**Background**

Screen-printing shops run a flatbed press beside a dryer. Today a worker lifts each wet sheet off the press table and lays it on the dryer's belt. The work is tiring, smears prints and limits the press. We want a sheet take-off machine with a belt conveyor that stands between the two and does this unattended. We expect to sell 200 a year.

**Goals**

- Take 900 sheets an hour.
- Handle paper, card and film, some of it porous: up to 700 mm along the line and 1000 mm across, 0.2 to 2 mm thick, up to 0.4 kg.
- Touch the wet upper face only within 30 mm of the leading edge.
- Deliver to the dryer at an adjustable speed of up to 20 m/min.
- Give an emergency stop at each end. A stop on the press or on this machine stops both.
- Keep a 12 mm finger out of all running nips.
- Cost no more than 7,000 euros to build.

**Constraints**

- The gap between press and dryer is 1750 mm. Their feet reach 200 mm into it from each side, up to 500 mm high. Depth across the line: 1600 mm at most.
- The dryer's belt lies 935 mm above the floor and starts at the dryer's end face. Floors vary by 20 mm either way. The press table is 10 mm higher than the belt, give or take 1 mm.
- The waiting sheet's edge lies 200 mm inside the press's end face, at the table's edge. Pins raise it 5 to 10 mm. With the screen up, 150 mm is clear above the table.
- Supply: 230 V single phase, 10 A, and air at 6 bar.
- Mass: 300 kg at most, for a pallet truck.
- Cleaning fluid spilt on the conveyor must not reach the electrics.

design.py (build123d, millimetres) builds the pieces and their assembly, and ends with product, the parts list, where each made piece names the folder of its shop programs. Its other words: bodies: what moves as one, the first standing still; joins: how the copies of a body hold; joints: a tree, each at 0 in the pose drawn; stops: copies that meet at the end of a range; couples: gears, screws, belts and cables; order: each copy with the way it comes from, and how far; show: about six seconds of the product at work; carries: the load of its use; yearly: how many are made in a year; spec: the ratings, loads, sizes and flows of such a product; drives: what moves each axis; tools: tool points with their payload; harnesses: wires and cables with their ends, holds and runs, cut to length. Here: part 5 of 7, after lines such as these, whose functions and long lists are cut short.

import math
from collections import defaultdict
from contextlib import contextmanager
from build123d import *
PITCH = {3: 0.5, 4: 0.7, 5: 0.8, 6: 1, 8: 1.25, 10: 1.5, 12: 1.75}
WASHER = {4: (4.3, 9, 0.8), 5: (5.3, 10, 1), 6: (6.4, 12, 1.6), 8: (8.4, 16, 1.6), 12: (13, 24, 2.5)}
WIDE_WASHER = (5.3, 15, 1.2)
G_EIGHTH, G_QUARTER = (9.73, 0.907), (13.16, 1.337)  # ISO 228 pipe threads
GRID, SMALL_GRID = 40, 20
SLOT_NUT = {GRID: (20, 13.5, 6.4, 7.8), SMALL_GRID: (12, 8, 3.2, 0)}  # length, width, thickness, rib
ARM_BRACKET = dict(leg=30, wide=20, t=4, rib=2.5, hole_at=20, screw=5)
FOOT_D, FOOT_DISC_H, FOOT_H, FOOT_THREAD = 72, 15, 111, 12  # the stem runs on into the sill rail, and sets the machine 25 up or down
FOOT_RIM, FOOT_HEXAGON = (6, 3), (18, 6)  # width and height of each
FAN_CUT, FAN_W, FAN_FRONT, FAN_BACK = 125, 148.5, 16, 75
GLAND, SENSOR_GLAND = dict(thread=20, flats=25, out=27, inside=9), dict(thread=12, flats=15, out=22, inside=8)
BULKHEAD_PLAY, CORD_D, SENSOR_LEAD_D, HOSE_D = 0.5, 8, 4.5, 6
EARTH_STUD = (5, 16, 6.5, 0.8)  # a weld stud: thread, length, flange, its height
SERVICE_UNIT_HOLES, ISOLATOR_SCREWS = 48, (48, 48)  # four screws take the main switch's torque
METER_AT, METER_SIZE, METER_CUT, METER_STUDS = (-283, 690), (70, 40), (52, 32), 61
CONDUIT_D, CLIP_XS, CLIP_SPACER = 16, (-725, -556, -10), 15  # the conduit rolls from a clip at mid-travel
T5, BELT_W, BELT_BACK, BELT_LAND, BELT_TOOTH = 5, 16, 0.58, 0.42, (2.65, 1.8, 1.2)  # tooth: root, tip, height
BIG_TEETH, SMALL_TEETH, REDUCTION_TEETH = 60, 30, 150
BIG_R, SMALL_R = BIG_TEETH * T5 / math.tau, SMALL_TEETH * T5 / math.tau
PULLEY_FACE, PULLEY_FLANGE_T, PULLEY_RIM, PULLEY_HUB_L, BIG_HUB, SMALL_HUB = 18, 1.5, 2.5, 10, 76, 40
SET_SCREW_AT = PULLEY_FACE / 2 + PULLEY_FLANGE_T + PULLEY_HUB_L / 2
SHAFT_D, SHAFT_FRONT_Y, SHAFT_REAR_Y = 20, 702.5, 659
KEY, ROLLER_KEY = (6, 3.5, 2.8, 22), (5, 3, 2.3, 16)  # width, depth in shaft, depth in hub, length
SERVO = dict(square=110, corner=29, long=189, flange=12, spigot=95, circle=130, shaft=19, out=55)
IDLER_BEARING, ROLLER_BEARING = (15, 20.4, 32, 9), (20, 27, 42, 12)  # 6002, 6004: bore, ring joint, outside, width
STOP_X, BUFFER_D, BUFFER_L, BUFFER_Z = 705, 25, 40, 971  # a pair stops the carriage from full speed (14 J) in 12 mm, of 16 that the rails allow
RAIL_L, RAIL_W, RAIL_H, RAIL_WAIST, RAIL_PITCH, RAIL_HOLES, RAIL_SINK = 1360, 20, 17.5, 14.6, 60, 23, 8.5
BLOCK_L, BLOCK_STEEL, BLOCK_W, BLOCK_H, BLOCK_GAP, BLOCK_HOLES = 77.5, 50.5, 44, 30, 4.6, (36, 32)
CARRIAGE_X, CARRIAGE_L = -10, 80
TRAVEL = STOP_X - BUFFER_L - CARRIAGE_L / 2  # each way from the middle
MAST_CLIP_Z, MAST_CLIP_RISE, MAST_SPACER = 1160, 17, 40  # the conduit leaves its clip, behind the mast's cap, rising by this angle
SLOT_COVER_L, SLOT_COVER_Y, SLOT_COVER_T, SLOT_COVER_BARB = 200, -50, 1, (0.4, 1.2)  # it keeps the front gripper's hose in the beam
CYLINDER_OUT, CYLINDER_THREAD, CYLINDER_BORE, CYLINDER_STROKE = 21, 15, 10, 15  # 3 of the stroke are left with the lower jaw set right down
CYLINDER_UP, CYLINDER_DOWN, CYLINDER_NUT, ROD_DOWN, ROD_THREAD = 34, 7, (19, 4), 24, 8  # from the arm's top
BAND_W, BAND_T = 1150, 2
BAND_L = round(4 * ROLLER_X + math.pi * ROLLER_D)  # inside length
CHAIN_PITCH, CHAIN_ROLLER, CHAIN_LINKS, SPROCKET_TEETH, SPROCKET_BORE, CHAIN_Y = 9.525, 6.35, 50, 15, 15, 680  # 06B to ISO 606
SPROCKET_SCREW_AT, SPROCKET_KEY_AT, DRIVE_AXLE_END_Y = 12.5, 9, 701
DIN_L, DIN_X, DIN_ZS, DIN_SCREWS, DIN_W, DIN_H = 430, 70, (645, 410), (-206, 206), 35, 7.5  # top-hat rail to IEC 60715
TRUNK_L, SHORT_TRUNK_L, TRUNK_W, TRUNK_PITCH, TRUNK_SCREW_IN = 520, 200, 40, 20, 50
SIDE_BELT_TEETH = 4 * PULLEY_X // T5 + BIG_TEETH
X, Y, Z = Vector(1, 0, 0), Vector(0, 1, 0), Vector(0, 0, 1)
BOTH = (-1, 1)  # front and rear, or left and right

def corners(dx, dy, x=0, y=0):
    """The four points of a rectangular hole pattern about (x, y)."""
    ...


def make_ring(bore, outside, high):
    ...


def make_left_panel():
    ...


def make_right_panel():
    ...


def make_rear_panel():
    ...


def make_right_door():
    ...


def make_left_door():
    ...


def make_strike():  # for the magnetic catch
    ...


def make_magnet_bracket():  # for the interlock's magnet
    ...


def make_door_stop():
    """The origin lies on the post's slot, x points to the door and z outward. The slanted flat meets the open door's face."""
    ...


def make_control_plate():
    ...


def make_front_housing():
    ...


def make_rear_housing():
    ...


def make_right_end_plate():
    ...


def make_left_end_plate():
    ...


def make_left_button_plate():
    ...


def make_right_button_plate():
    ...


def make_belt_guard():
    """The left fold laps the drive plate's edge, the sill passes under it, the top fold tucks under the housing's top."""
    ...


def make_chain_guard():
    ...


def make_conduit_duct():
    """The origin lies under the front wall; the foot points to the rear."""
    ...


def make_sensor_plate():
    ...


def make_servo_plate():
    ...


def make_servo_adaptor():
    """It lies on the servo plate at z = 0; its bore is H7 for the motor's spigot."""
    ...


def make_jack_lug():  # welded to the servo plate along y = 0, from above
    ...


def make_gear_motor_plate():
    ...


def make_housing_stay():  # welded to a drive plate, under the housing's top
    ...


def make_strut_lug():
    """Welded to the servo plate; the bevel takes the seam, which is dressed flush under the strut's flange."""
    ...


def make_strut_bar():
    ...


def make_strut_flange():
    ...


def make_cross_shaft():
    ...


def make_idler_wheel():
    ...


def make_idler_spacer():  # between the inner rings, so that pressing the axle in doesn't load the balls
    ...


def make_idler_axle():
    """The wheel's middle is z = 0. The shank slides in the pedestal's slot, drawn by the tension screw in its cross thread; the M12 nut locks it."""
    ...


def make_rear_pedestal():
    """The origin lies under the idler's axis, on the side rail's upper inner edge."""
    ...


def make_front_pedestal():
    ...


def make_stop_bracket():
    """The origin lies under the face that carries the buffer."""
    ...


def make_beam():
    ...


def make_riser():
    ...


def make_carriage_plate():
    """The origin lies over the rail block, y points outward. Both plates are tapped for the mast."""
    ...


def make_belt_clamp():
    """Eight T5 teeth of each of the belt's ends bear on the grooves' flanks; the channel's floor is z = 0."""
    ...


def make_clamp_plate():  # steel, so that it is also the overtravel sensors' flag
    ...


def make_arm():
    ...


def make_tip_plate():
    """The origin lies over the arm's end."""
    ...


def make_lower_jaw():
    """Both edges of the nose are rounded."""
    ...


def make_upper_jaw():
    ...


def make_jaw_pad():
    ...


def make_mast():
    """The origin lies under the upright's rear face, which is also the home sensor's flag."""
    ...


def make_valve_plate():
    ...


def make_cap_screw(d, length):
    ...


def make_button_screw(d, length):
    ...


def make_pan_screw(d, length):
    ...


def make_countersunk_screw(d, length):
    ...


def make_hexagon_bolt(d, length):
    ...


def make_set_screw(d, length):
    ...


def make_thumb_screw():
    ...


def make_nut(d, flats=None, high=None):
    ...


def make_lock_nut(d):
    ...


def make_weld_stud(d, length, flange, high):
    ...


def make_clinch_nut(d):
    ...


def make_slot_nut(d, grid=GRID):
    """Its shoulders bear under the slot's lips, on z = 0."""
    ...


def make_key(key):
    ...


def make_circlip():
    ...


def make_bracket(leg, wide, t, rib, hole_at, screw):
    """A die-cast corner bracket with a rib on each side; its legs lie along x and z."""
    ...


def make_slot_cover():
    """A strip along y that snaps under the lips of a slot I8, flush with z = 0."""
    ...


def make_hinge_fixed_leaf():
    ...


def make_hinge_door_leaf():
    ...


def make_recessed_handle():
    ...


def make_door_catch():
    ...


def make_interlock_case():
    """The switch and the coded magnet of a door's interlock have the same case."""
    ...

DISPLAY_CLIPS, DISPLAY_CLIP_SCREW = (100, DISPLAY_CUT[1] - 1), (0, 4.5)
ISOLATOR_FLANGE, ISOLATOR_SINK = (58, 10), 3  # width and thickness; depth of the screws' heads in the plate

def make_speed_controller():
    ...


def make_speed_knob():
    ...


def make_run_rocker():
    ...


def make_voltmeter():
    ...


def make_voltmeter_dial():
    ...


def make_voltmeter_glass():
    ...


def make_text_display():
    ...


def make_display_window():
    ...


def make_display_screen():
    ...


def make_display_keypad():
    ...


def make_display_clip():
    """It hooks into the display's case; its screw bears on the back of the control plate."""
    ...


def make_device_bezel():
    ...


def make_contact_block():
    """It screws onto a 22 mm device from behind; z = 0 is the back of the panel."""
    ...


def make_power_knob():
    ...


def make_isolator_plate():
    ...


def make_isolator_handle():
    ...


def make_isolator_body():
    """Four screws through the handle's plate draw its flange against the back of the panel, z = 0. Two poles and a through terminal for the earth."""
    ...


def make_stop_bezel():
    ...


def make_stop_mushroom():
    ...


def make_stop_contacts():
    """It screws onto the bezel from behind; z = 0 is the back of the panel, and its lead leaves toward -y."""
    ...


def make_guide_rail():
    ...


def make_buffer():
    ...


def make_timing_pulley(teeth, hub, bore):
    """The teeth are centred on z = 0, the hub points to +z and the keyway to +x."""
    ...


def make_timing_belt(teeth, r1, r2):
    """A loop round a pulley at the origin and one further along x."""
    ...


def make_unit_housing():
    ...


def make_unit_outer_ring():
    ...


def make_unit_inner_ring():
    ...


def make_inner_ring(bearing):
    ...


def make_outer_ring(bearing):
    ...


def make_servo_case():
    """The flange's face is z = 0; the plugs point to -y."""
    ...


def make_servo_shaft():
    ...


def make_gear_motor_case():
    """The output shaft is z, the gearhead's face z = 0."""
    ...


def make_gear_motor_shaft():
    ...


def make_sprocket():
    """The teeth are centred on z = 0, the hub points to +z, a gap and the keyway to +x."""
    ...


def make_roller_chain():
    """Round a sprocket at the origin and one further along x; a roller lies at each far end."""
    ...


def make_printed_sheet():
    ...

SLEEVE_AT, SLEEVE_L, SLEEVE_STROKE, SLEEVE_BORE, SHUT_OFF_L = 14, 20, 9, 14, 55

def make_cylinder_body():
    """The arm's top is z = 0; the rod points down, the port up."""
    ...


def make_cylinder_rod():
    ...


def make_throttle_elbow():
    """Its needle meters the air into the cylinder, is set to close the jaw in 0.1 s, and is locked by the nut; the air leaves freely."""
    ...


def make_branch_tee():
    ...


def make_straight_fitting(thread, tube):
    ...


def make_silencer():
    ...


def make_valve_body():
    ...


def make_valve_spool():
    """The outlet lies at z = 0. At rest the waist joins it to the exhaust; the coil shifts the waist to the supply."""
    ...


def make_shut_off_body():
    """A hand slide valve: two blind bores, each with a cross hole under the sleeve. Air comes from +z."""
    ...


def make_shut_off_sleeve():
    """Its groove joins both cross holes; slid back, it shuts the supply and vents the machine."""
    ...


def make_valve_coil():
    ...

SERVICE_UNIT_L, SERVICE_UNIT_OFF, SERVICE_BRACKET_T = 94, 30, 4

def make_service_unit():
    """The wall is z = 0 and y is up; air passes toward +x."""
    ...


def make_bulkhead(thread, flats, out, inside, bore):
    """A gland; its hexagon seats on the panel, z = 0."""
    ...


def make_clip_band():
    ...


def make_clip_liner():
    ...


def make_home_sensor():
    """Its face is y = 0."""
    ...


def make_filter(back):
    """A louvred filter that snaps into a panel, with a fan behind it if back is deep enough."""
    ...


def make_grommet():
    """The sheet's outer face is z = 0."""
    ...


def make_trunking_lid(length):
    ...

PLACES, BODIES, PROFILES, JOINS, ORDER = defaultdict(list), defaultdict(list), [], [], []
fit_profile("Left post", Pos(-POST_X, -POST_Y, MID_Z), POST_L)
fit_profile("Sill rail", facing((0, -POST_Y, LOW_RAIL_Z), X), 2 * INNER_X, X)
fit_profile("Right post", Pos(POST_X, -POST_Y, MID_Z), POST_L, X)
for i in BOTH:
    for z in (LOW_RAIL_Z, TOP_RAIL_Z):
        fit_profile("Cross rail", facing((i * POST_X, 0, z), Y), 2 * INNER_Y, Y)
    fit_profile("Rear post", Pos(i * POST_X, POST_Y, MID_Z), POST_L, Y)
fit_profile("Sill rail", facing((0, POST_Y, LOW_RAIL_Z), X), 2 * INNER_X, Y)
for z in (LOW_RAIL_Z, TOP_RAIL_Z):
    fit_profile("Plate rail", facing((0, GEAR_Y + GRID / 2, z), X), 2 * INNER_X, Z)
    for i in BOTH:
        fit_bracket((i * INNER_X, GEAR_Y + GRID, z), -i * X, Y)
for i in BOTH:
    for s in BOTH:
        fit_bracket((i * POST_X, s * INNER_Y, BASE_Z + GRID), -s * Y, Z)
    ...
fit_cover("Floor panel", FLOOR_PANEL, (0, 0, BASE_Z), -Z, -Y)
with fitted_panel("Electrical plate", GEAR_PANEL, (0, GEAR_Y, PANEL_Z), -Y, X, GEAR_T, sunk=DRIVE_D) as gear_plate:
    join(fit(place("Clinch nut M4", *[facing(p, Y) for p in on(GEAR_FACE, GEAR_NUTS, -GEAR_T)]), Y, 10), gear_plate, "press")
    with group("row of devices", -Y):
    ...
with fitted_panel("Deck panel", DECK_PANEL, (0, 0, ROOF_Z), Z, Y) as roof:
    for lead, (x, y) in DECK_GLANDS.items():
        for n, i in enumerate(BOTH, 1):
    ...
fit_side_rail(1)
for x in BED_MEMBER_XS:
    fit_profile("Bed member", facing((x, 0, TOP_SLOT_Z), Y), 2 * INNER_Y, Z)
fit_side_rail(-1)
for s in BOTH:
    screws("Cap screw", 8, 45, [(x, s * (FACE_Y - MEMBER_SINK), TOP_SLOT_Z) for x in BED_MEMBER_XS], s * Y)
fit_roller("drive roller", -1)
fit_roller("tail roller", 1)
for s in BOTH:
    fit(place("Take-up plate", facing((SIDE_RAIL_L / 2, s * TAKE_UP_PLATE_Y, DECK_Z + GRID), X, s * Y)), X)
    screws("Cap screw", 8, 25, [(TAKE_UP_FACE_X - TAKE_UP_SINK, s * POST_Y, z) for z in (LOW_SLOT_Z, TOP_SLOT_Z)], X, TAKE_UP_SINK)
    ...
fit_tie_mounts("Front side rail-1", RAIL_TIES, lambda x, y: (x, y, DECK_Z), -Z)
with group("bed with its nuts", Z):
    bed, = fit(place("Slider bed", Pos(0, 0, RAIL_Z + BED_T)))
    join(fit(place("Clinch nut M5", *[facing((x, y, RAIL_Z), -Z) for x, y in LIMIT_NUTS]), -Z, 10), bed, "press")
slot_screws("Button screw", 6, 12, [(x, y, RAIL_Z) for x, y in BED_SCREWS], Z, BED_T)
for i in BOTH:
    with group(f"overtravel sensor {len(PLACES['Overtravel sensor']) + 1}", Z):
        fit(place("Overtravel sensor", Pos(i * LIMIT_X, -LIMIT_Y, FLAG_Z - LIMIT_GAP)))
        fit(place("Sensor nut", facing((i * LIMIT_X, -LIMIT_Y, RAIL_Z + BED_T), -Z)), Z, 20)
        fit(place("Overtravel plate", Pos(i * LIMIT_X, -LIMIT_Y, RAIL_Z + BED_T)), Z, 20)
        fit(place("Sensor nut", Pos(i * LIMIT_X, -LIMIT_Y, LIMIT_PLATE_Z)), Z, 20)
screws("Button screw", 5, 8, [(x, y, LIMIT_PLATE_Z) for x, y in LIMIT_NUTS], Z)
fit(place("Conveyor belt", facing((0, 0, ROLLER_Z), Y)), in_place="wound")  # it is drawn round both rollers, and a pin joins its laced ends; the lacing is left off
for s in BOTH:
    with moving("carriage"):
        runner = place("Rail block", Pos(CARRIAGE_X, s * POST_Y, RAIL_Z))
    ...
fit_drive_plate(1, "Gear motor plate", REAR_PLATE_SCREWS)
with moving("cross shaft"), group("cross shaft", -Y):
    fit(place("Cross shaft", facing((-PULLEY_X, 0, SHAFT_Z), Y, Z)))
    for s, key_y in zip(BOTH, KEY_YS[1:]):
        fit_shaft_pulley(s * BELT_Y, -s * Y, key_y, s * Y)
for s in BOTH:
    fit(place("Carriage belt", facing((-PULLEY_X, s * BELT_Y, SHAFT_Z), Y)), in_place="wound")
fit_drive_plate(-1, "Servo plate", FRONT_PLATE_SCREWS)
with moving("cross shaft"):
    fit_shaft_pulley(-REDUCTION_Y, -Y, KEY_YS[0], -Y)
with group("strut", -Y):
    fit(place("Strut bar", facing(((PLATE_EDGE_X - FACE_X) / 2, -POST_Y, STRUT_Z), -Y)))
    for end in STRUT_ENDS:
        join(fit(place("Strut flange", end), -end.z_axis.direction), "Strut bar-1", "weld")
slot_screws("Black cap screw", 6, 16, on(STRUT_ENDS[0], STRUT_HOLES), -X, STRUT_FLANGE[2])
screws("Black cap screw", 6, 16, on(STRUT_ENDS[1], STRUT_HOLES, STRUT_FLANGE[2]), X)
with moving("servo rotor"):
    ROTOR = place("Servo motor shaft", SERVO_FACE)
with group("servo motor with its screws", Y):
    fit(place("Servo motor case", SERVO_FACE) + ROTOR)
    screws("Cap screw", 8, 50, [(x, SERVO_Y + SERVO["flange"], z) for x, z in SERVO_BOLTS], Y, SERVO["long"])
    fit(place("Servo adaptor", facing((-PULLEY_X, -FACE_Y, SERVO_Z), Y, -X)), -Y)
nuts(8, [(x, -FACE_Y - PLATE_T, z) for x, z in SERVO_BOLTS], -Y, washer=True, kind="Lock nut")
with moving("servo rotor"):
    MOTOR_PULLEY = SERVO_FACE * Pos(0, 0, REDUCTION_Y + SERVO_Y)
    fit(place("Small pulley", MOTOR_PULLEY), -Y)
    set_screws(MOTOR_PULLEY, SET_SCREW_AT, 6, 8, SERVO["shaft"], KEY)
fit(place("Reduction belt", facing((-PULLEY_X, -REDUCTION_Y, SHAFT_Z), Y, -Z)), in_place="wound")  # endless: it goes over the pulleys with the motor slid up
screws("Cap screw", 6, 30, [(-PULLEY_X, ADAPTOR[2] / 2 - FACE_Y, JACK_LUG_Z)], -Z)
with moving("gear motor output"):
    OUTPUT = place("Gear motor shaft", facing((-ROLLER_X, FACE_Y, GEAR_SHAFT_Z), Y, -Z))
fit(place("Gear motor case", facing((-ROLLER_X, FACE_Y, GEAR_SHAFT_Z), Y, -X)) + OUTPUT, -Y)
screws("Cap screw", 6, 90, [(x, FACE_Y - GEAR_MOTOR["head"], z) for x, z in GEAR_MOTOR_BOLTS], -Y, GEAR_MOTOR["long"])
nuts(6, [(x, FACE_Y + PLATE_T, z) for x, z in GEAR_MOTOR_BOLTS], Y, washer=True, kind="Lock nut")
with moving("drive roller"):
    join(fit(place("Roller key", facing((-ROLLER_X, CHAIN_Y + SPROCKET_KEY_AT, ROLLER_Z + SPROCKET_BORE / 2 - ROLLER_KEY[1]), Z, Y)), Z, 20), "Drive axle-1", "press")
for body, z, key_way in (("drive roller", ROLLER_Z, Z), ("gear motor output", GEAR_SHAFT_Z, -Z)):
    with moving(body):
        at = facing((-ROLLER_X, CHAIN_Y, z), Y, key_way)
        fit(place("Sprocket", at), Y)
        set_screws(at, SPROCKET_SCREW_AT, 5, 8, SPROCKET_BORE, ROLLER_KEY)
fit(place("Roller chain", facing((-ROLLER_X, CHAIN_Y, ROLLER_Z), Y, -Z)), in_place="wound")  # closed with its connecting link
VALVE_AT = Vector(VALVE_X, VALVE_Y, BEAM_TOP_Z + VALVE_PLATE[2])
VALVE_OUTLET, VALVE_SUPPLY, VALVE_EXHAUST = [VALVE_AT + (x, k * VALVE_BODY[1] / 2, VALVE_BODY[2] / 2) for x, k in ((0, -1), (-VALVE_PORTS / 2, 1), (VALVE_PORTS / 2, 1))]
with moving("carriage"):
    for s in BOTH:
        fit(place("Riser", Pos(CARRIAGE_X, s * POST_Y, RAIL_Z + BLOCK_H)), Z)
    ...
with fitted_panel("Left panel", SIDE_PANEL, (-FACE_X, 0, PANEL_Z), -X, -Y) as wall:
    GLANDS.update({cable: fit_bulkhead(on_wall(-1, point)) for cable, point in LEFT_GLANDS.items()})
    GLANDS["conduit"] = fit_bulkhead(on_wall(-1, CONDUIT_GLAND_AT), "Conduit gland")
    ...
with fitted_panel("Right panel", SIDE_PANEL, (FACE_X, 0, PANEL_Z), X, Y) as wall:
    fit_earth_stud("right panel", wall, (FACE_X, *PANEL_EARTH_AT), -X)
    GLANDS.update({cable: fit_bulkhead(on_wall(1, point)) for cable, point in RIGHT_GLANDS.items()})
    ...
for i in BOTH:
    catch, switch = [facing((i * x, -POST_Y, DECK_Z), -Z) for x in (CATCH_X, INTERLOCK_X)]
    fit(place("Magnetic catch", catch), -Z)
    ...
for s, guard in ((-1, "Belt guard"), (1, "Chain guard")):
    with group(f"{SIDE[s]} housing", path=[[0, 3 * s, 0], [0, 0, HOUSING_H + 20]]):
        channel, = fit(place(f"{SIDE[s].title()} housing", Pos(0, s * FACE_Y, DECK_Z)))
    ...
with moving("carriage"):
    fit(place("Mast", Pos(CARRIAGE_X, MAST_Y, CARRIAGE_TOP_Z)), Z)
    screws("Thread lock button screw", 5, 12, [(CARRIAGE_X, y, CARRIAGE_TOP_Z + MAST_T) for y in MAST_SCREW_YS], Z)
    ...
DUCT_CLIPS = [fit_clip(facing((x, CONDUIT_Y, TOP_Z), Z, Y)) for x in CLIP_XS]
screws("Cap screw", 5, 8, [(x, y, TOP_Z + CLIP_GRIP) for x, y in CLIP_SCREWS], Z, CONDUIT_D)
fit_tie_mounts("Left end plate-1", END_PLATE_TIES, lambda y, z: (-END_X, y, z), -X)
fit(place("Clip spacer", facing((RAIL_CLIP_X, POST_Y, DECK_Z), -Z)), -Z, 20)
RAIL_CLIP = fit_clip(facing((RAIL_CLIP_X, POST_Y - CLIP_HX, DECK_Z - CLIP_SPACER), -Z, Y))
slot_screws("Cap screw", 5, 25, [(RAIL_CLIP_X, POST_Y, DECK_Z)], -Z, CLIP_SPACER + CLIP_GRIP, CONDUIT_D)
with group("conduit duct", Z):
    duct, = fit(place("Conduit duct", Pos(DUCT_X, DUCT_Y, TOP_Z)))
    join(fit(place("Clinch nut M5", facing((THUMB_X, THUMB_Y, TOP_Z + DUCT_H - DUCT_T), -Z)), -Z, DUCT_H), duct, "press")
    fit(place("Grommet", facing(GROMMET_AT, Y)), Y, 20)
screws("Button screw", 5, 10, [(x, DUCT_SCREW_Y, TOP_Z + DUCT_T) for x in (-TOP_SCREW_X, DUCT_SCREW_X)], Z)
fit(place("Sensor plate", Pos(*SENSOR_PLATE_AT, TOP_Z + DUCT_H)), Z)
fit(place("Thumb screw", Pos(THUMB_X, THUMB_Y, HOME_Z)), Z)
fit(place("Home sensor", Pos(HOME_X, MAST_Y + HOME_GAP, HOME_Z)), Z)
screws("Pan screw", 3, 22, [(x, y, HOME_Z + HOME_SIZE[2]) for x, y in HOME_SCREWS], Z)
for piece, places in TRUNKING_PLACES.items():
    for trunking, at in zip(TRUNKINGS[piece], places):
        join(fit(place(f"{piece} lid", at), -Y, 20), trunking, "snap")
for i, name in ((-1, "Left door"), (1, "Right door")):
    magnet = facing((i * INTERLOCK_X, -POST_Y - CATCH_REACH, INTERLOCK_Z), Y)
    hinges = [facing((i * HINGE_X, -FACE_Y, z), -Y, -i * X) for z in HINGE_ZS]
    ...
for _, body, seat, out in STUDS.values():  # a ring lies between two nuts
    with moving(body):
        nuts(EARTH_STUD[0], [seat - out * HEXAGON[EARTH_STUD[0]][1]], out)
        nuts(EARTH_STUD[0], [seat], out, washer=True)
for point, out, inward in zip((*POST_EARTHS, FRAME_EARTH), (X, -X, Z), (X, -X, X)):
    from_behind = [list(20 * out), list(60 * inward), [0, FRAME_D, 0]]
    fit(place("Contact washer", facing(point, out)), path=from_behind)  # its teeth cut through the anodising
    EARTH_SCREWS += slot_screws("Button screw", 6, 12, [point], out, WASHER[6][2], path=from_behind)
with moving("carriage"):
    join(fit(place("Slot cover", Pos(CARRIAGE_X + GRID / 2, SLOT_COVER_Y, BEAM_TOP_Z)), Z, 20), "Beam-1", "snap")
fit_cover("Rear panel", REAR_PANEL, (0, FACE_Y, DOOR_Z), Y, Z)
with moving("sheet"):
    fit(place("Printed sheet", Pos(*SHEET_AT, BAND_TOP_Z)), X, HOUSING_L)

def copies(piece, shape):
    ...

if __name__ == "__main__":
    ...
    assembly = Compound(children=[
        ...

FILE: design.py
        *copies("Guide rail", make_guide_rail()),  # Guide rail
        *copies("Front pedestal", make_front_pedestal()),  # Front pedestal
        *copies("Buffer", make_buffer()),  # Buffer
        *copies("Idler axle", make_idler_axle()),  # Idler axle
        *copies("Idler wheel", make_idler_wheel()),  # Idler wheel
        *copies("Idler spacer", make_idler_spacer()),  # Idler spacer
        *copies("Idler bearing outer ring", make_outer_ring(IDLER_BEARING)),  # Idler bearing outer ring
        *copies("Idler bearing inner ring", make_inner_ring(IDLER_BEARING)),  # Idler bearing inner ring
        *copies("Circlip", make_circlip()),  # Circlip
        *copies("Rear pedestal", make_rear_pedestal()),  # Rear pedestal
        *copies("Stop bracket", make_stop_bracket()),  # Stop bracket
        *copies("Gear motor plate", make_gear_motor_plate()),  # Gear motor plate
        *copies("Housing stay", make_housing_stay()),  # Housing stay
        *copies("Flange bearing inner ring", make_unit_inner_ring()),  # Flange bearing inner ring
        *copies("Flange bearing", make_unit_housing()),  # Flange bearing
        *copies("Flange bearing outer ring", make_unit_outer_ring()),  # Flange bearing outer ring
        *copies("Cross shaft", make_cross_shaft()),  # Cross shaft
        *copies("Shaft key", make_key(KEY)),  # Shaft key
        *copies("Large pulley", make_timing_pulley(BIG_TEETH, BIG_HUB, SHAFT_D)),  # Large pulley
        *copies("Carriage belt", make_timing_belt(SIDE_BELT_TEETH, BIG_R, BIG_R)),  # Carriage belt
        *copies("Servo plate", make_servo_plate()),  # Servo plate
        *copies("Strut lug", make_strut_lug()),  # Strut lug
        *copies("Strut bar", make_strut_bar()),  # Strut bar
        *copies("Strut flange", make_strut_flange()),  # Strut flange
        *copies("Servo motor shaft", make_servo_shaft()),  # Servo motor shaft
        *copies("Servo motor case", make_servo_case()),  # Servo motor case
        *copies("Servo adaptor", make_servo_adaptor()),  # Servo adaptor
        *copies("Jack lug", make_jack_lug()),  # Jack lug
        *copies("Small pulley", make_timing_pulley(SMALL_TEETH, SMALL_HUB, SERVO["shaft"])),  # Small pulley
        *copies("Reduction belt", make_timing_belt(REDUCTION_TEETH, BIG_R, SMALL_R)),  # Reduction belt
        *copies("Gear motor shaft", make_gear_motor_shaft()),  # Gear motor shaft
        *copies("Gear motor case", make_gear_motor_case()),  # Gear motor case
        *copies("Roller key", make_key(ROLLER_KEY)),  # Roller key
        *copies("Sprocket", make_sprocket()),  # Sprocket
        *copies("Roller chain", make_roller_chain()),  # Roller chain
        *copies("Riser", make_riser()),  # Riser
        *copies("Belt clamp", make_belt_clamp()),  # Belt clamp
        *copies("Clamp plate", make_clamp_plate()),  # Clamp plate
        *copies("Beam", make_beam()),  # Beam
        *copies("Arm", make_arm()),  # Arm
        *copies("Arm bracket", make_bracket(**ARM_BRACKET)),  # Arm bracket
        *copies("Tip plate", make_tip_plate()),  # Tip plate
        *copies("Lower jaw", make_lower_jaw()),  # Lower jaw
        *copies("Cylinder rod", make_cylinder_rod()),  # Cylinder rod
        *copies("Cylinder body", make_cylinder_body()),  # Cylinder body
        *copies("Cylinder nut", make_nut(CYLINDER_THREAD, *CYLINDER_NUT)),  # Cylinder nut
        *copies("Upper jaw", make_upper_jaw()),  # Upper jaw
        *copies("Jaw pad", make_jaw_pad()),  # Jaw pad
        *copies("Throttle elbow", make_throttle_elbow()),  # Throttle elbow
        *copies("Valve plate", make_valve_plate()),  # Valve plate
        *copies("Solenoid valve", make_valve_body()),  # Solenoid valve
        *copies("Valve coil", make_valve_coil()),  # Valve coil
        *copies("Valve spool", make_valve_spool()),  # Valve spool
        *copies("Branch tee", make_branch_tee()),  # Branch tee
        *copies("Valve fitting", make_straight_fitting(G_EIGHTH[0], 6)),  # Valve fitting
        *copies("Silencer", make_silencer()),  # Silencer
        *copies("Carriage plate", make_carriage_plate()),  # Carriage plate
        *copies("Left panel", make_left_panel()),  # Left panel
        *copies("Conduit gland", make_bulkhead(**GLAND, bore=CONDUIT_D)),  # Conduit gland
        *copies("Hose gland", make_bulkhead(**SENSOR_GLAND, bore=HOSE_D)),  # Hose gland
        *copies("Outlet filter", make_filter(20)),  # Outlet filter
        *copies("Air service unit", make_service_unit()),  # Air service unit
        *copies("Shut-off valve", make_shut_off_body()),  # Shut-off valve
        *copies("Shut-off sleeve", make_shut_off_sleeve()),  # Shut-off sleeve
        *copies("Inlet fitting", make_straight_fitting(G_QUARTER[0], 8)),  # Inlet fitting
        *copies("Outlet fitting", make_straight_fitting(G_QUARTER[0], 6)),  # Outlet fitting
        *copies("Right panel", make_right_panel()),  # Right panel
        *copies("Filter fan", make_filter(FAN_BACK)),  # Filter fan
        *copies("Emergency stop button", make_stop_mushroom()),  # Emergency stop button
        *copies("Emergency stop bezel", make_stop_bezel()),  # Emergency stop bezel
        *copies("Stop contact block", make_stop_contacts()),  # Stop contact block
        *copies("Main switch handle", make_isolator_handle()),  # Main switch handle
        *copies("Main switch plate", make_isolator_plate()),  # Main switch plate
        *copies("Main switch body", make_isolator_body()),  # Main switch body
        *copies("Magnetic catch", make_door_catch()),  # Magnetic catch
        *copies("Door switch", make_interlock_case()),  # Door switch
        *copies("Door magnet", make_interlock_case()),  # Door magnet
        *copies("Door stop", make_door_stop()),  # Door stop
        *copies("Magnet bracket", make_magnet_bracket()),  # Magnet bracket
        *copies("Hinge fixed leaf", make_hinge_fixed_leaf()),  # Hinge fixed leaf
        *copies("Left door", make_left_door()),  # Left door
        *copies("Strike", make_strike()),  # Strike
        *copies("Hinge door leaf", make_hinge_door_leaf()),  # Hinge door leaf
        *copies("Recessed handle", make_recessed_handle()),  # Recessed handle
        *copies("Speed knob", make_speed_knob()),  # Speed knob
        *copies("Run rocker", make_run_rocker()),  # Run rocker
        *copies("Speed controller", make_speed_controller()),  # Speed controller
        *copies("Control plate", make_control_plate()),  # Control plate
        *copies("Voltmeter", make_voltmeter()),  # Voltmeter
        *copies("Voltmeter dial", make_voltmeter_dial()),  # Voltmeter dial
        *copies("Voltmeter glass", make_voltmeter_glass()),  # Voltmeter glass
        *copies("Text display", make_text_display()),  # Text display
        *copies("Display window", make_display_window()),  # Display window
        *copies("Display screen", make_display_screen()),  # Display screen
        *copies("Display keypad", make_display_keypad()),  # Display keypad
        *copies("Display clip", make_display_clip()),  # Display clip
        *copies("Power switch knob", make_power_knob()),  # Power switch knob
        *copies("Power switch bezel", make_device_bezel()),  # Power switch bezel
        *copies("Power contact block", make_contact_block()),  # Power contact block
        *copies("Right door", make_right_door()),  # Right door

        *copies("Front housing", make_front_housing()),  # Front housing
        *copies("Left button plate", make_left_button_plate()),  # Left button plate
        *copies("Right button plate", make_right_button_plate()),  # Right button plate
        *copies("Left end plate", make_left_end_plate()),  # Left end plate
        *copies("Right end plate", make_right_end_plate()),  # Right end plate
        *copies("Belt guard", make_belt_guard()),  # Belt guard
        *copies("Rear housing", make_rear_housing()),  # Rear housing
        *copies("Chain guard", make_chain_guard()),  # Chain guard
        *copies("Mast", make_mast()),  # Mast
        *copies("Mast spacer", make_ring(5.3, 10, MAST_SPACER)),  # Mast spacer
        *copies("Clip spacer", make_ring(5.3, 10, CLIP_SPACER)),  # Clip spacer
        *copies("Clip band", make_clip_band()),  # Clip band
        *copies("Clip liner", make_clip_liner()),  # Clip liner
        *copies("Conduit duct", make_conduit_duct()),  # Conduit duct
        *copies("Grommet", make_grommet()),  # Grommet
        *copies("Sensor plate", make_sensor_plate()),  # Sensor plate
        *copies("Thumb screw", make_thumb_screw()),  # Thumb screw
        *copies("Home sensor", make_home_sensor()),  # Home sensor
        *copies("Earth stud", make_weld_stud(*EARTH_STUD)),  # Earth stud
        *copies("Contact washer", make_ring(*WASHER[6])),  # Contact washer
        *copies("Trunking lid", make_trunking_lid(TRUNK_L)),  # Trunking lid
        *copies("Short trunking lid", make_trunking_lid(SHORT_TRUNK_L)),  # Short trunking lid
        *copies("Slot cover", make_slot_cover()),  # Slot cover
        *copies("Rear panel", make_rear_panel()),  # Rear panel
        *copies("Printed sheet", make_printed_sheet()),  # Printed sheet
        *copies("Black cap screw M5x60", make_cap_screw(5, 60)),  # Black cap screw M5x60
        *copies("Black cap screw M6x14", make_cap_screw(6, 14)),  # Black cap screw M6x14
        *copies("Black cap screw M6x16", make_cap_screw(6, 16)),  # Black cap screw M6x16
        *copies("Black cap screw M6x20", make_cap_screw(6, 20)),  # Black cap screw M6x20
        *copies("Black cap screw M6x45", make_cap_screw(6, 45)),  # Black cap screw M6x45
        *copies("Black washer M6", make_ring(*WASHER[6])),  # Black washer M6
        *copies("Button screw M4x8", make_button_screw(4, 8)),  # Button screw M4x8
        *copies("Button screw M5x8", make_button_screw(5, 8)),  # Button screw M5x8
        *copies("Button screw M5x10", make_button_screw(5, 10)),  # Button screw M5x10
        *copies("Button screw M5x12", make_button_screw(5, 12)),  # Button screw M5x12
        *copies("Button screw M5x16", make_button_screw(5, 16)),  # Button screw M5x16
        *copies("Button screw M6x12", make_button_screw(6, 12)),  # Button screw M6x12
        *copies("Button screw M6x14", make_button_screw(6, 14)),  # Button screw M6x14
        *copies("Button screw M6x35", make_button_screw(6, 35)),  # Button screw M6x35
        *copies("Cap screw M5x8", make_cap_screw(5, 8)),  # Cap screw M5x8
        *copies("Cap screw M5x20", make_cap_screw(5, 20)),  # Cap screw M5x20
        *copies("Cap screw M5x25", make_cap_screw(5, 25)),  # Cap screw M5x25
        *copies("Cap screw M5x45", make_cap_screw(5, 45)),  # Cap screw M5x45
        *copies("Cap screw M6x18", make_cap_screw(6, 18)),  # Cap screw M6x18
        *copies("Cap screw M6x20", make_cap_screw(6, 20)),  # Cap screw M6x20
        *copies("Cap screw M6x30", make_cap_screw(6, 30)),  # Cap screw M6x30
        *copies("Cap screw M6x90", make_cap_screw(6, 90)),  # Cap screw M6x90
        *copies("Cap screw M8x14", make_cap_screw(8, 14)),  # Cap screw M8x14
        *copies("Cap screw M8x16", make_cap_screw(8, 16)),  # Cap screw M8x16
        *copies("Cap screw M8x25", make_cap_screw(8, 25)),  # Cap screw M8x25
        *copies("Cap screw M8x45", make_cap_screw(8, 45)),  # Cap screw M8x45
        *copies("Cap screw M8x50", make_cap_screw(8, 50)),  # Cap screw M8x50
        *copies("Cap screw M10x22", make_cap_screw(10, 22)),  # Cap screw M10x22
        *copies("Clinch nut M4", make_clinch_nut(4)),  # Clinch nut M4
        *copies("Clinch nut M5", make_clinch_nut(5)),  # Clinch nut M5
        *copies("Countersunk screw M8x20", make_countersunk_screw(8, 20)),  # Countersunk screw M8x20
        *copies("Hexagon bolt M8x25", make_hexagon_bolt(8, 25)),  # Hexagon bolt M8x25
        *copies("Lock nut M4", make_lock_nut(4)),  # Lock nut M4
        *copies("Lock nut M5", make_lock_nut(5)),  # Lock nut M5
        *copies("Lock nut M6", make_lock_nut(6)),  # Lock nut M6
        *copies("Lock nut M8", make_lock_nut(8)),  # Lock nut M8
        *copies("Lock nut M12", make_lock_nut(12)),  # Lock nut M12
        *copies("Nut M3", make_nut(3)),  # Nut M3
        *copies("Nut M5", make_nut(5)),  # Nut M5
        *copies("Pan screw M3x22", make_pan_screw(3, 22)),  # Pan screw M3x22
        *copies("Pan screw M4x8", make_pan_screw(4, 8)),  # Pan screw M4x8
        *copies("Pan screw M4x12", make_pan_screw(4, 12)),  # Pan screw M4x12
        *copies("Pan screw M4x20", make_pan_screw(4, 20)),  # Pan screw M4x20
        *copies("Slot nut M4", make_slot_nut(4)),  # Slot nut M4
        *copies("Slot nut M5", make_slot_nut(5)),  # Slot nut M5
        *copies("Slot nut M6", make_slot_nut(6)),  # Slot nut M6
        *copies("Slot nut M8", make_slot_nut(8)),  # Slot nut M8
        *copies("Small slot nut M5", make_slot_nut(5, SMALL_GRID)),  # Small slot nut M5
        *copies("Thin nut M12", make_nut(12, high=6)),  # Thin nut M12
        *copies("Thread lock button screw M5x10", make_button_screw(5, 10)),  # Thread lock button screw M5x10
        *copies("Thread lock button screw M5x12", make_button_screw(5, 12)),  # Thread lock button screw M5x12
        *copies("Thread lock button screw M5x16", make_button_screw(5, 16)),  # Thread lock button screw M5x16
        *copies("Thread lock cap screw M3x22", make_cap_screw(3, 22)),  # Thread lock cap screw M3x22
        *copies("Thread lock cap screw M5x10", make_cap_screw(5, 10)),  # Thread lock cap screw M5x10
        *copies("Thread lock cap screw M5x14", make_cap_screw(5, 14)),  # Thread lock cap screw M5x14
        *copies("Thread lock cap screw M5x60", make_cap_screw(5, 60)),  # Thread lock cap screw M5x60
        *copies("Thread lock hexagon bolt M5x16", make_hexagon_bolt(5, 16)),  # Thread lock hexagon bolt M5x16
        *copies("Thread lock hexagon bolt M8x70", make_hexagon_bolt(8, 70)),  # Thread lock hexagon bolt M8x70
        *copies("Thread lock pan screw M4x8", make_pan_screw(4, 8)),  # Thread lock pan screw M4x8
        *copies("Thread lock set screw M5x8", make_set_screw(5, 8)),  # Thread lock set screw M5x8
        *copies("Thread lock set screw M6x8", make_set_screw(6, 8)),  # Thread lock set screw M6x8
        *copies("Thread lock set screw M6x16", make_set_screw(6, 16)),  # Thread lock set screw M6x16
        *copies("Washer M5", make_ring(*WASHER[5])),  # Washer M5
        *copies("Washer M6", make_ring(*WASHER[6])),  # Washer M6
        *copies("Washer M8", make_ring(*WASHER[8])),  # Washer M8
        *copies("Washer M12", make_ring(*WASHER[12])),  # Washer M12
        *copies("Wide washer M5", make_ring(*WIDE_WASHER)),  # Wide washer M5
    ])


# ---------------------------------------------------------------- product
def made(material, finish, *names):
    return {name: {"folder": name.lower().replace(" ", "_").replace("-", "_"), "material": material, "finish": finish} for name in names}


def bought(name, material, finish, grams, *threads, **more):
    return {"bought": name, "material": material, "finish": finish, "grams": grams, **({"threads": list(threads)} if threads else {}), **more}


def thread(male, size, start, end):
    d, pitch = size if isinstance(size, tuple) else (size, PITCH[size])
    start, end = [p if isinstance(p, tuple) else (0, 0, p) for p in (start, end)]
    return {"male": male, "d": d, "pitch": pitch, "from": list(start), "to": list(end)}


def hub_threads(d, z, bore, hub, keyway_depth=0):
    return thread(False, d, (bore / 2 + keyway_depth, 0, z), (hub / 2, 0, z)), thread(False, d, (0, bore / 2, z), (0, hub / 2, z))


# Medium-strength thread lock goes on the hubs' set screws, the belt clamps' screws, the short screws on the carriage and those of the servo drive.
# The take-up screws and the lower jaws' bolts have a nylon patch, which holds wherever they are set.
STANDARD = {"Cap screw": "ISO4762", "Black cap screw": "ISO4762", "Button screw": "ISO7380", "Pan screw": "ISO7045", "Countersunk screw": "ISO10642",
            "Thread lock button screw": "ISO7380", "Thread lock pan screw": "ISO7045", "Thread lock cap screw": "ISO4762", "Thread lock set screw": "ISO4026",
            "Hexagon bolt": "ISO4017", "Thread lock hexagon bolt": "ISO4017", "Nut": "ISO4032", "Lock nut": "ISO10511", "Thin nut": "ISO4035",
            "Washer": "ISO7089", "Black washer": "ISO7089", "Clinch nut": "CLINCH"}
FASTENERS = {f"{kind} {size}": {"bought": f"{STANDARD[kind]} {size}", "finish": "blackened steel" if kind in ("Black cap screw", "Black washer", "Thread lock set screw") else "zinc steel"}
             for kind, _, size in (piece.rpartition(" ") for piece in PLACES) if kind in STANDARD}
WHITE = "#ecebea paint"
RAIL_UNIT = f"profile rail and carriage 20, standard, {RAIL_L} long, 17.8 kN"
SERVO_UNIT = "AC servo motor 110 flange, 230 V, 0.75 kW, 2000 rpm, 3.6 N m, with encoder"
GEAR_UNIT = "AC speed-control gear motor 90 flange, 230 V, 90 W, gearbox 15:1, 90 rpm, 7.5 N m, with tachometer"
CYLINDER_UNIT = f"pin air cylinder {CYLINDER_BORE} x {CYLINDER_STROKE}, single-acting with return spring, body M15 x 1.5, 41 N at 6 bar"
FLANGE_UNIT = "oval flanged bearing unit UCFL204, shaft 20, bolts 90 apart"
ROLLER_BEARING_UNIT = "deep groove ball bearing 6004-2RS sealed, 20 x 42 x 12, 9.95 kN"
IDLER_BEARING_UNIT = "deep groove ball bearing 6002-2RS sealed, 15 x 32 x 9, 5.6 kN"
HINGE_UNIT = "butt hinge 56 x 41 x 2, stainless, 2 screws a leaf"
CONTROLLER_UNIT = "panel speed controller for AC gear motor 90 W, 230 V, with run capacitor"
METER_UNIT = "panel voltmeter 70 x 40, moving iron, 300 V AC"
DISPLAY_UNIT = "text display 4.3 inch with 20 keys, 24 V 4 W, RS-232"
SWITCH_UNIT = "panel selector switch 22 mm, 2 poles, 2 positions, maintained, long grip"
STOP_UNIT = "compact emergency stop button 22 mm, 32 mm head, twist release"
ISOLATOR_UNIT = "padlockable rotary handle, red on a yellow plate 64 x 64, for four screws M4 at 48 x 48"
CLIP_UNIT = "P-clip 16 mm, band 12 wide, rubber-lined steel, M5"
DRIVE_UNIT = "servo drive 0.75 kW, 230 V, 5.5 A, 70 x 168 x 180, with quick stop and safe torque off"
VALVE_UNIT = "pneumatic solenoid valve 3/2, G1/8, 24 V DC 3 W, closed at rest"
SHUT_OFF_UNIT = "hand slide valve 3/2, G1/4, venting, padlockable, 10 bar"

PIECES = {
    **made("aluminium 6063-T6", "aluminium", "Left post", "Right post", "Rear post", "Sill rail", "Plate rail", "Cross rail", "Bed member", "Front side rail", "Rear side rail", "Beam", "Arm"),
    **made("aluminium 6061-T6", "aluminium", "Foot plate", "Roller block", "Front take-up block", "Rear take-up block", "Take-up plate", "Servo adaptor",
           "Riser", "Carriage plate", "Belt clamp", "Upper jaw"),
    **made("aluminium 6061-T6", "black anodised aluminium", "Front pedestal", "Rear pedestal", "Door stop"),
    **made("steel DC01", WHITE, "Front housing", "Rear housing", "Left end plate", "Right end plate", "Belt guard", "Chain guard", "Left door", "Right door", "Strike",
           "Left panel", "Right panel", "Rear panel", "Deck panel", "Floor panel", "Magnet bracket", "Left button plate", "Right button plate"),
    **made("steel DC01", "#3b322b paint", "Conduit duct"),
    **made("galvanised steel DX51D", "zinc steel", "Electrical plate", "Slider bed", "Nip guard"),
    **made("mild steel S235", "black paint", "Servo plate", "Gear motor plate", "Housing stay", "Strut lug", "Jack lug"),
    **made("mild steel S235", "zinc steel", "Strut bar", "Strut flange", "Stop bracket", "Clamp plate", "Valve plate", "Sensor plate", "Roller tube", "Roller disc", "Overtravel plate"),
    **made("structural steel S355", "zinc steel", "Drive axle", "Stub axle"),
    **made("stainless steel 304", "stainless steel", "Control plate", "Mast", "Tip plate", "Lower jaw"),
    **made("steel C45", "blackened steel", "Cross shaft", "Idler axle", "Idler spacer"),
    **made("acetal (POM)", "black plastic", "Idler wheel"),
    **made("rubber NBR", "black rubber", "Jaw pad"),
    **FASTENERS,
    **{f"Slot nut M{d}": bought(f"T-slot nut for profile, slot 8, M{d}, slide-in, steel, with ridges that cut the anodising", "mild steel", "zinc steel", 12, thread(False, d, 1.2, -SLOT_NUT[GRID][2])) for d in (4, 5, 6, 8)},
    "Small slot nut M5": bought("T-slot nut for profile, slot 5, M5, slide-in, steel", "mild steel", "zinc steel", 2, thread(False, 5, 0, -SLOT_NUT[SMALL_GRID][2])),
    "Thumb screw": bought("knurled thumb screw DIN 464 M5 x 10", "mild steel", "zinc steel", 15, thread(True, 5, 0, -10)),
    "Shaft key": bought("parallel key DIN 6885 A 6 x 6 x 22", "steel C45", "steel", 6),
    "Roller key": bought("parallel key DIN 6885 A 5 x 5 x 16", "steel C45", "steel", 3),
    "Circlip": bought("external circlip DIN 471 15 x 1", "spring steel", "blackened steel", 1, flexible=True),
    "Clip spacer": bought("spacer sleeve 5.3 x 10 x 15", "aluminium", "aluminium", 2),
    "Wide washer M5": bought("large washer DIN 9021 M5, 5.3 x 15 x 1.2", "mild steel", "blackened steel", 1.5),
    "Mast spacer": bought("spacer sleeve 5.3 x 10 x 40", "aluminium", "aluminium", 6),
    "Guard spacer": bought("spacer sleeve 6.4 x 12 x 25", "aluminium", "aluminium", 5.5),
    "Spring pin": bought("slotted spring pin ISO 8752 8 x 50, heavy duty, 42.76 kN", "spring steel", "blackened steel", 11),
    "Corner bracket": bought("die-cast corner bracket 40 x 40 x 35 for slot 8", "aluminium A380", "aluminium", 48),
    "Arm bracket": bought("die-cast corner bracket 30 x 30 x 20", "aluminium A380", "aluminium", 16),
    "Slot cover": bought(f"snap-in cover strip for slot 8, {SLOT_COVER_L} long", "PP", "light grey plastic", 3.3),
    "Roof seal": bought("self-adhesive sealing tape 10 x 6, closed-cell NBR foam, cut from the roll", "foam", "black rubber", 10, flexible=True),
    "Levelling foot": bought("levelling foot M12 x 90, pressed steel base 72, 400 kg", "mild steel", "chrome", 205, thread(True, FOOT_THREAD, FOOT_DISC_H + FOOT_HEXAGON[1], FOOT_H)),
    "Hinge fixed leaf": bought(HINGE_UNIT, "stainless steel 304", "stainless steel", 30),
    "Hinge door leaf": bought(HINGE_UNIT, "stainless steel 304", "stainless steel", 22),
    "Recessed handle": bought("snap-in recessed door pull 112 x 44", "ABS", "#c4c0bb plastic", 35),
    "Magnetic catch": bought("magnetic catch 46 x 14, 4 kg", "ABS with ferrite magnet", "white plastic", 15),
    "Speed controller": bought(CONTROLLER_UNIT, "ABS", "black plastic", 190),
    "Speed knob": bought(CONTROLLER_UNIT, "aluminium", "aluminium", 6),
    "Run rocker": bought(CONTROLLER_UNIT, "ABS", "black plastic", 2.5),
    "Voltmeter": bought(METER_UNIT, "ABS", "black plastic", 60, *[thread(True, 3, (k * METER_STUDS / 2, 0, 0), (k * METER_STUDS / 2, 0, -10)) for k in BOTH]),
    "Voltmeter dial": bought(METER_UNIT, "aluminium", "white paint", 5),
    "Voltmeter glass": bought(METER_UNIT, "PC", "clear", 2.3),
    "Text display": bought(DISPLAY_UNIT, "ABS", "#ddd8d0 plastic", 380),
    "Display window": bought(DISPLAY_UNIT, "PC", "#23243a plastic", 4),
    "Display screen": bought(DISPLAY_UNIT, "PC", "#14b4f0 plastic", 20),
    "Display keypad": bought(DISPLAY_UNIT, "PC", "#3c4a4c plastic", 10),
    "Display clip": bought("panel mounting clip for the text display", "mild steel", "zinc steel", 8, thread(False, 4, (*DISPLAY_CLIP_SCREW, -6), (*DISPLAY_CLIP_SCREW, -16))),
    "Power switch bezel": bought(SWITCH_UNIT, "zinc", "chrome", 25, thread(True, (22, 1), 0, -22)),
    "Power switch knob": bought(SWITCH_UNIT, "PA6", "black plastic", 6),
    "Power contact block": bought("contact block 2 NO 230 V 10 A with ring nut, for a 22 mm device", "PA6", "dark grey plastic", 35, thread(False, (22, 1), 0, -22)),
    "Emergency stop bezel": bought(STOP_UNIT, "PA6", "yellow plastic", 8, thread(True, (22, 1), 0, -10)),
    "Emergency stop button": bought(STOP_UNIT, "PA6", "red plastic", 10),
    "Stop contact block": bought("short contact block 2 NC 24 V 2 A with ring nut and lead, for a 22 mm device", "PA6", "dark grey plastic", 14, thread(False, (22, 1), 0, -10)),
    "Main switch plate": bought(ISOLATOR_UNIT, "PA6", "yellow plastic", 30),
    "Main switch handle": bought(ISOLATOR_UNIT, "PA6", "red plastic", 25),
    "Main switch body": bought("main switch, load break, 2 poles 230 V 20 A with earth terminal, front mounting on four brass inserts M4", "PA6", "dark grey plastic", 130,
                               *[thread(False, 4, (x, y, 0), (x, y, -ISOLATOR_FLANGE[1])) for x, y in corners(*ISOLATOR_SCREWS)]),
    "Door switch": bought("coded magnetic door interlock switch, 24 V, with lead", "PBT", "red plastic", 14),
    "Door magnet": bought("coded actuator magnet 50 x 12 x 13", "PBT with ferrite magnet", "red plastic", 10),
    "Guide rail": bought(RAIL_UNIT, "bearing steel", "ground steel", 3000),
    "Rail block": bought(RAIL_UNIT, "bearing steel", "ground steel", 300, *[thread(False, 5, (x, y, BLOCK_H), (x, y, BLOCK_H - 6)) for x, y in corners(*BLOCK_HOLES)]),
    "Buffer": bought(f"rubber buffer {BUFFER_D} x {BUFFER_L}, 70 Shore A, with stud M6 x 10", "rubber NR", "black rubber", 32, thread(True, 6, 0, -10)),
    "Large pulley": bought("timing pulley T5, 60 teeth, 16 mm belt, bore 20, keyway", "aluminium 6061", "aluminium", 480, *hub_threads(6, SET_SCREW_AT, SHAFT_D, BIG_HUB, KEY[2])),
    "Small pulley": bought("timing pulley T5, 30 teeth, 16 mm belt, bore 19, keyway", "aluminium 6061", "aluminium", 105, *hub_threads(6, SET_SCREW_AT, SERVO["shaft"], SMALL_HUB, KEY[2])),
    "Carriage belt": bought(f"timing belt T5, 16 wide, steel cords, open-ended, {SIDE_BELT_TEETH * T5} long, {SIDE_BELT_TEETH} teeth", "rubber PU", "white rubber", 127, flexible=True),
    "Reduction belt": bought(f"timing belt T5, 16 wide, steel cords, endless, {REDUCTION_TEETH * T5} long, {REDUCTION_TEETH} teeth", "rubber PU", "white rubber", 30, flexible=True),
    "Flange bearing": bought(FLANGE_UNIT, "cast iron", "#45544c paint", 300),
    "Flange bearing outer ring": bought(FLANGE_UNIT, "bearing steel 100Cr6 with rubber seals", "bright steel", 88),
    "Flange bearing inner ring": bought(FLANGE_UNIT, "bearing steel 100Cr6", "bright steel", 72),
    "Roller bearing inner ring": bought(ROLLER_BEARING_UNIT, "bearing steel 100Cr6", "bright steel", 23),
    "Roller bearing outer ring": bought(ROLLER_BEARING_UNIT, "bearing steel 100Cr6", "bright steel", 46),
    "Idler bearing inner ring": bought(IDLER_BEARING_UNIT, "bearing steel 100Cr6", "bright steel", 10),
    "Idler bearing outer ring": bought(IDLER_BEARING_UNIT, "bearing steel 100Cr6", "bright steel", 20),
    "Servo motor case": bought(SERVO_UNIT, "aluminium and steel", "black paint", 5150),
    "Servo motor shaft": bought(SERVO_UNIT, "steel C45", "steel", 350),
    "Gear motor case": bought(GEAR_UNIT, "aluminium and steel", "dark grey paint", 4585),
    "Gear motor shaft": bought(GEAR_UNIT, "steel C45", "steel", 115),
    "Sprocket": bought("sprocket 06B-1, 15 teeth, bore 15, keyway 5", "steel C45", "steel", 168, *hub_threads(5, SPROCKET_SCREW_AT, SPROCKET_BORE, 34, ROLLER_KEY[2])),
    "Roller chain": bought(f"roller chain 06B-1, simplex, {CHAIN_LINKS} pitches", "steel", "blackened steel", 195),
    "Conveyor belt": bought(f"conveyor belt, two-ply PVC on polyester, {BAND_T} thick, {BAND_W} wide, {BAND_L} long, laced", "PVC fabric", "#1d4a38 plastic", 9370, flexible=True),
    "Printed sheet": bought("printed card 700 x 500, 300 g/m2", "card", "#d8321e paint", 105, prop=True),
    "Cylinder body": bought(CYLINDER_UNIT, "brass", "nickel", 38, thread(True, (CYLINDER_THREAD, 1.5), -CYLINDER_DOWN, CYLINDER_UP - 16), thread(False, 5, CYLINDER_UP, CYLINDER_UP - 5)),
    "Cylinder rod": bought(CYLINDER_UNIT, "stainless steel", "chrome", 10, thread(True, 4, -ROD_DOWN, -ROD_DOWN - ROD_THREAD)),
    "Cylinder nut": bought("panel nut M15 x 1.5, 19 across flats", "brass", "nickel", 5, thread(False, (CYLINDER_THREAD, 1.5), 0, CYLINDER_NUT[1])),
    "Throttle elbow": bought("one-way throttle elbow M5, meter-in, with lock nut, push-in for 4 mm tube, 10 bar", "PBT and brass", "#1c3f9c plastic", 8, thread(True, 5, 0, -4)),
    "Branch tee": bought("push-in branch tee G1/8, 4 mm tube, swivelling, 10 bar", "PBT and brass", "#1c3f9c plastic", 16, thread(True, G_EIGHTH, 0, -6)),
    "Valve fitting": bought("push-in fitting G1/8, 6 mm tube, 10 bar", "brass", "nickel", 10, thread(True, G_EIGHTH, 0, -6)),
    "Inlet fitting": bought("push-in fitting G1/4, 8 mm tube, 10 bar", "brass", "nickel", 18, thread(True, G_QUARTER, 0, -6)),
    "Outlet fitting": bought("push-in fitting G1/4, 6 mm tube, 10 bar", "brass", "nickel", 18, thread(True, G_QUARTER, 0, -6)),
    "Silencer": bought("sintered exhaust silencer G1/8", "sintered bronze", "brass", 8, thread(True, G_EIGHTH, 0, -6)),
    "Solenoid valve": bought(VALVE_UNIT, "aluminium", "aluminium", 51,
                             *[thread(False, G_EIGHTH, tuple(port - VALVE_AT), tuple(port - VALVE_AT + 8 * way)) for port, way in ((VALVE_OUTLET, Y), (VALVE_SUPPLY, -Y), (VALVE_EXHAUST, -Y))]),
    "Valve coil": bought(VALVE_UNIT, "PA6 and copper", "black plastic", 55),
    "Valve spool": bought(VALVE_UNIT, "stainless steel", "steel", 8),
    "Shut-off valve": bought(SHUT_OFF_UNIT, "brass", "nickel", 70, thread(True, G_QUARTER, 0, -6), thread(False, G_QUARTER, SHUT_OFF_L, SHUT_OFF_L - 8)),
    "Shut-off sleeve": bought(SHUT_OFF_UNIT, "aluminium", "blue anodised aluminium", 18),
    "Air service unit": bought("air service unit G1/4, filter-regulator with gauge, lubricator, 800 L/min", "aluminium", "grey paint", 400,
                               *[thread(False, G_QUARTER, (k * SERVICE_UNIT_L / 2, 0, SERVICE_UNIT_OFF), (k * (SERVICE_UNIT_L / 2 - 8), 0, SERVICE_UNIT_OFF)) for k in BOTH]),
    "Hose gland": bought("nylon cable gland M12 x 1.5 for a hose of 6 mm", "PA6", "black plastic", 4, thread(True, (SENSOR_GLAND["thread"], 1.5), 0, -SENSOR_GLAND["inside"])),
    "Cable gland": bought("cable gland M20 x 1.5, cable 7 to 13 mm, nylon, IP68", "PA6", "black plastic", 13, thread(True, (GLAND["thread"], 1.5), 0, -GLAND["inside"])),
    "Conduit gland": bought("conduit gland M20 x 1.5 for 16 mm conduit, nylon", "PA6", "black plastic", 13, thread(True, (GLAND["thread"], 1.5), 0, -GLAND["inside"])),
    "Gland nut": bought("gland lock nut M20 x 1.5, nylon", "PA6", "black plastic", 2, thread(False, (GLAND["thread"], 1.5), 0, 6)),
    "Sensor gland": bought("nylon cable gland M12 x 1.5 for a sensor lead of 3 to 6.5 mm", "PA6", "black plastic", 4, thread(True, (SENSOR_GLAND["thread"], 1.5), 0, -SENSOR_GLAND["inside"])),
    "Sensor gland nut": bought("gland lock nut M12 x 1.5, nylon", "PA6", "black plastic", 0.8, thread(False, (SENSOR_GLAND["thread"], 1.5), 0, 5)),
    "Grommet": bought("rubber grommet for an 8 mm hole, 8 x 5, 2 mm panel", "rubber", "black rubber", 0.5, flexible=True),
    "Clip band": bought(CLIP_UNIT, "zinc steel", "blackened steel", 6.8),
    "Clip liner": bought(CLIP_UNIT, "rubber", "black rubber", 1.7, flexible=True),
    "Tie mount": bought("self-adhesive cable tie mount 25 x 25", "PA6", "white plastic", 1.6),
    "Home sensor": bought("inductive home sensor 18 x 18 x 36, 8 mm, PNP 24 V, with M8 socket", "ABS", "#55743c plastic", 40),
    "Overtravel sensor": bought("inductive sensor M12, flush, 2 mm, PNP 24 V, with lead", "brass", "nickel", 28, thread(True, (12, 1), 0, -42)),
    "Sensor nut": bought("panel nut M12 x 1", "brass", "nickel", 4.6, thread(False, (12, 1), 0, 4)),
    "Filter fan": bought("cabinet filter fan, cut-out 125, 55 m3/h, 230 V 19 W", "ABS", "light grey plastic", 1000),
    "Outlet filter": bought("cabinet outlet filter, cut-out 125", "ABS", "light grey plastic", 200),
    "DIN rail": bought(f"top-hat rail 35 x 7.5, {DIN_L} long", "mild steel", "zinc steel", 180),
    **{piece + part: bought(f"{name}, {length} long", "PVC", "grey plastic", round(grams * length / 1000))
       for piece, length in (("Trunking", TRUNK_L), ("Short trunking", SHORT_TRUNK_L)) for part, name, grams in (("", "slotted wiring duct 40 x 40", 210), (" lid", "wiring duct lid 40", 105))},
    "Short bridge": bought("insulated plug-in bridge for rail terminals, pitch 5.2, 2 ways", "copper and PA6", "red plastic", 2),
    "Middle bridge": bought("insulated plug-in bridge for rail terminals, pitch 5.2, 3 ways", "copper and PA6", "blue plastic", 2),
    "Long bridge": bought("insulated plug-in bridge for rail terminals, pitch 5.2, 5 ways", "copper and PA6", "blue plastic", 3),

    "Earth stud": bought("weld stud M5 x 16, ISO 13918 PT, steel 4.8, copper plated", "mild steel", "copper", 2, thread(True, EARTH_STUD[0], EARTH_STUD[3], EARTH_STUD[1])),
    "Contact washer": bought("serrated contact washer M6", "spring steel", "zinc steel", 1),
    "Servo drive sink": bought(DRIVE_UNIT, "aluminium", "aluminium", 640),
    "Servo drive housing": bought(DRIVE_UNIT, "PC-ABS V0", "dark grey plastic", 960),
    "End stop": bought("screw-clamp end stop for a 35 mm rail", "PA6", "grey plastic", 12),
    "Main breaker": bought("circuit breaker 2-pole C10 230 V", "PA6", "light grey plastic", 220),
    "Branch breaker": bought("circuit breaker 1-pole C2 230 V", "PA6", "light grey plastic", 110),
    "Contactor": bought("contactor 3-pole 9 A, coil 24 V DC, with NC mirror contact", "PA6", "light grey plastic", 130),
    "Power supply": bought("rail power supply 230 V to 24 V 3 A 72 W", "aluminium", "aluminium", 380),
    "Fuse terminal": bought("rail fuse terminal with fuse 5 x 20, 2 A", "PA6", "dark grey plastic", 16),
    "PLC": bought("compact PLC, 8 in, 8 out, three-wire sensor clamps, pulse outputs, 110 wide, 24 V", "PC-ABS", "light grey plastic", 415),
    "Safety relay": bought("configurable safety relay 24 V, ten inputs, monitored start, contactor feedback, instant and delayed outputs, two safe contacts, 135 wide", "PA6", "yellow plastic", 520),
    "Relay": bought("plug-in relay, coil 24 V DC, contact 250 V 8 A, on a rail socket 15.8 wide", "PA6", "blue plastic", 60),
    "Terminal": bought("rail terminal 2.5 mm2 24 A", "PA6", "light grey plastic", 7),
    "Earth terminal": bought("rail earth terminal 2.5 mm2", "PA6", "#8fb523 plastic", 10),
}


def hinge(name, at, axis, on_body="frame", moves=None, **more):
    return {"name": name, "type": "hinge", "on": on_body, "moves": moves or name, "at": list(at), "axis": list(axis), **more}


def slide(name, at, axis, span, on_body="frame", moves=None, **more):
    return {"name": name, "type": "slide", "on": on_body, "moves": moves or name, "at": list(at), "axis": list(axis), "range": list(span), **more}


LEFT_END, RIGHT_END = -TRAVEL - CARRIAGE_X, TRAVEL - CARRIAGE_X
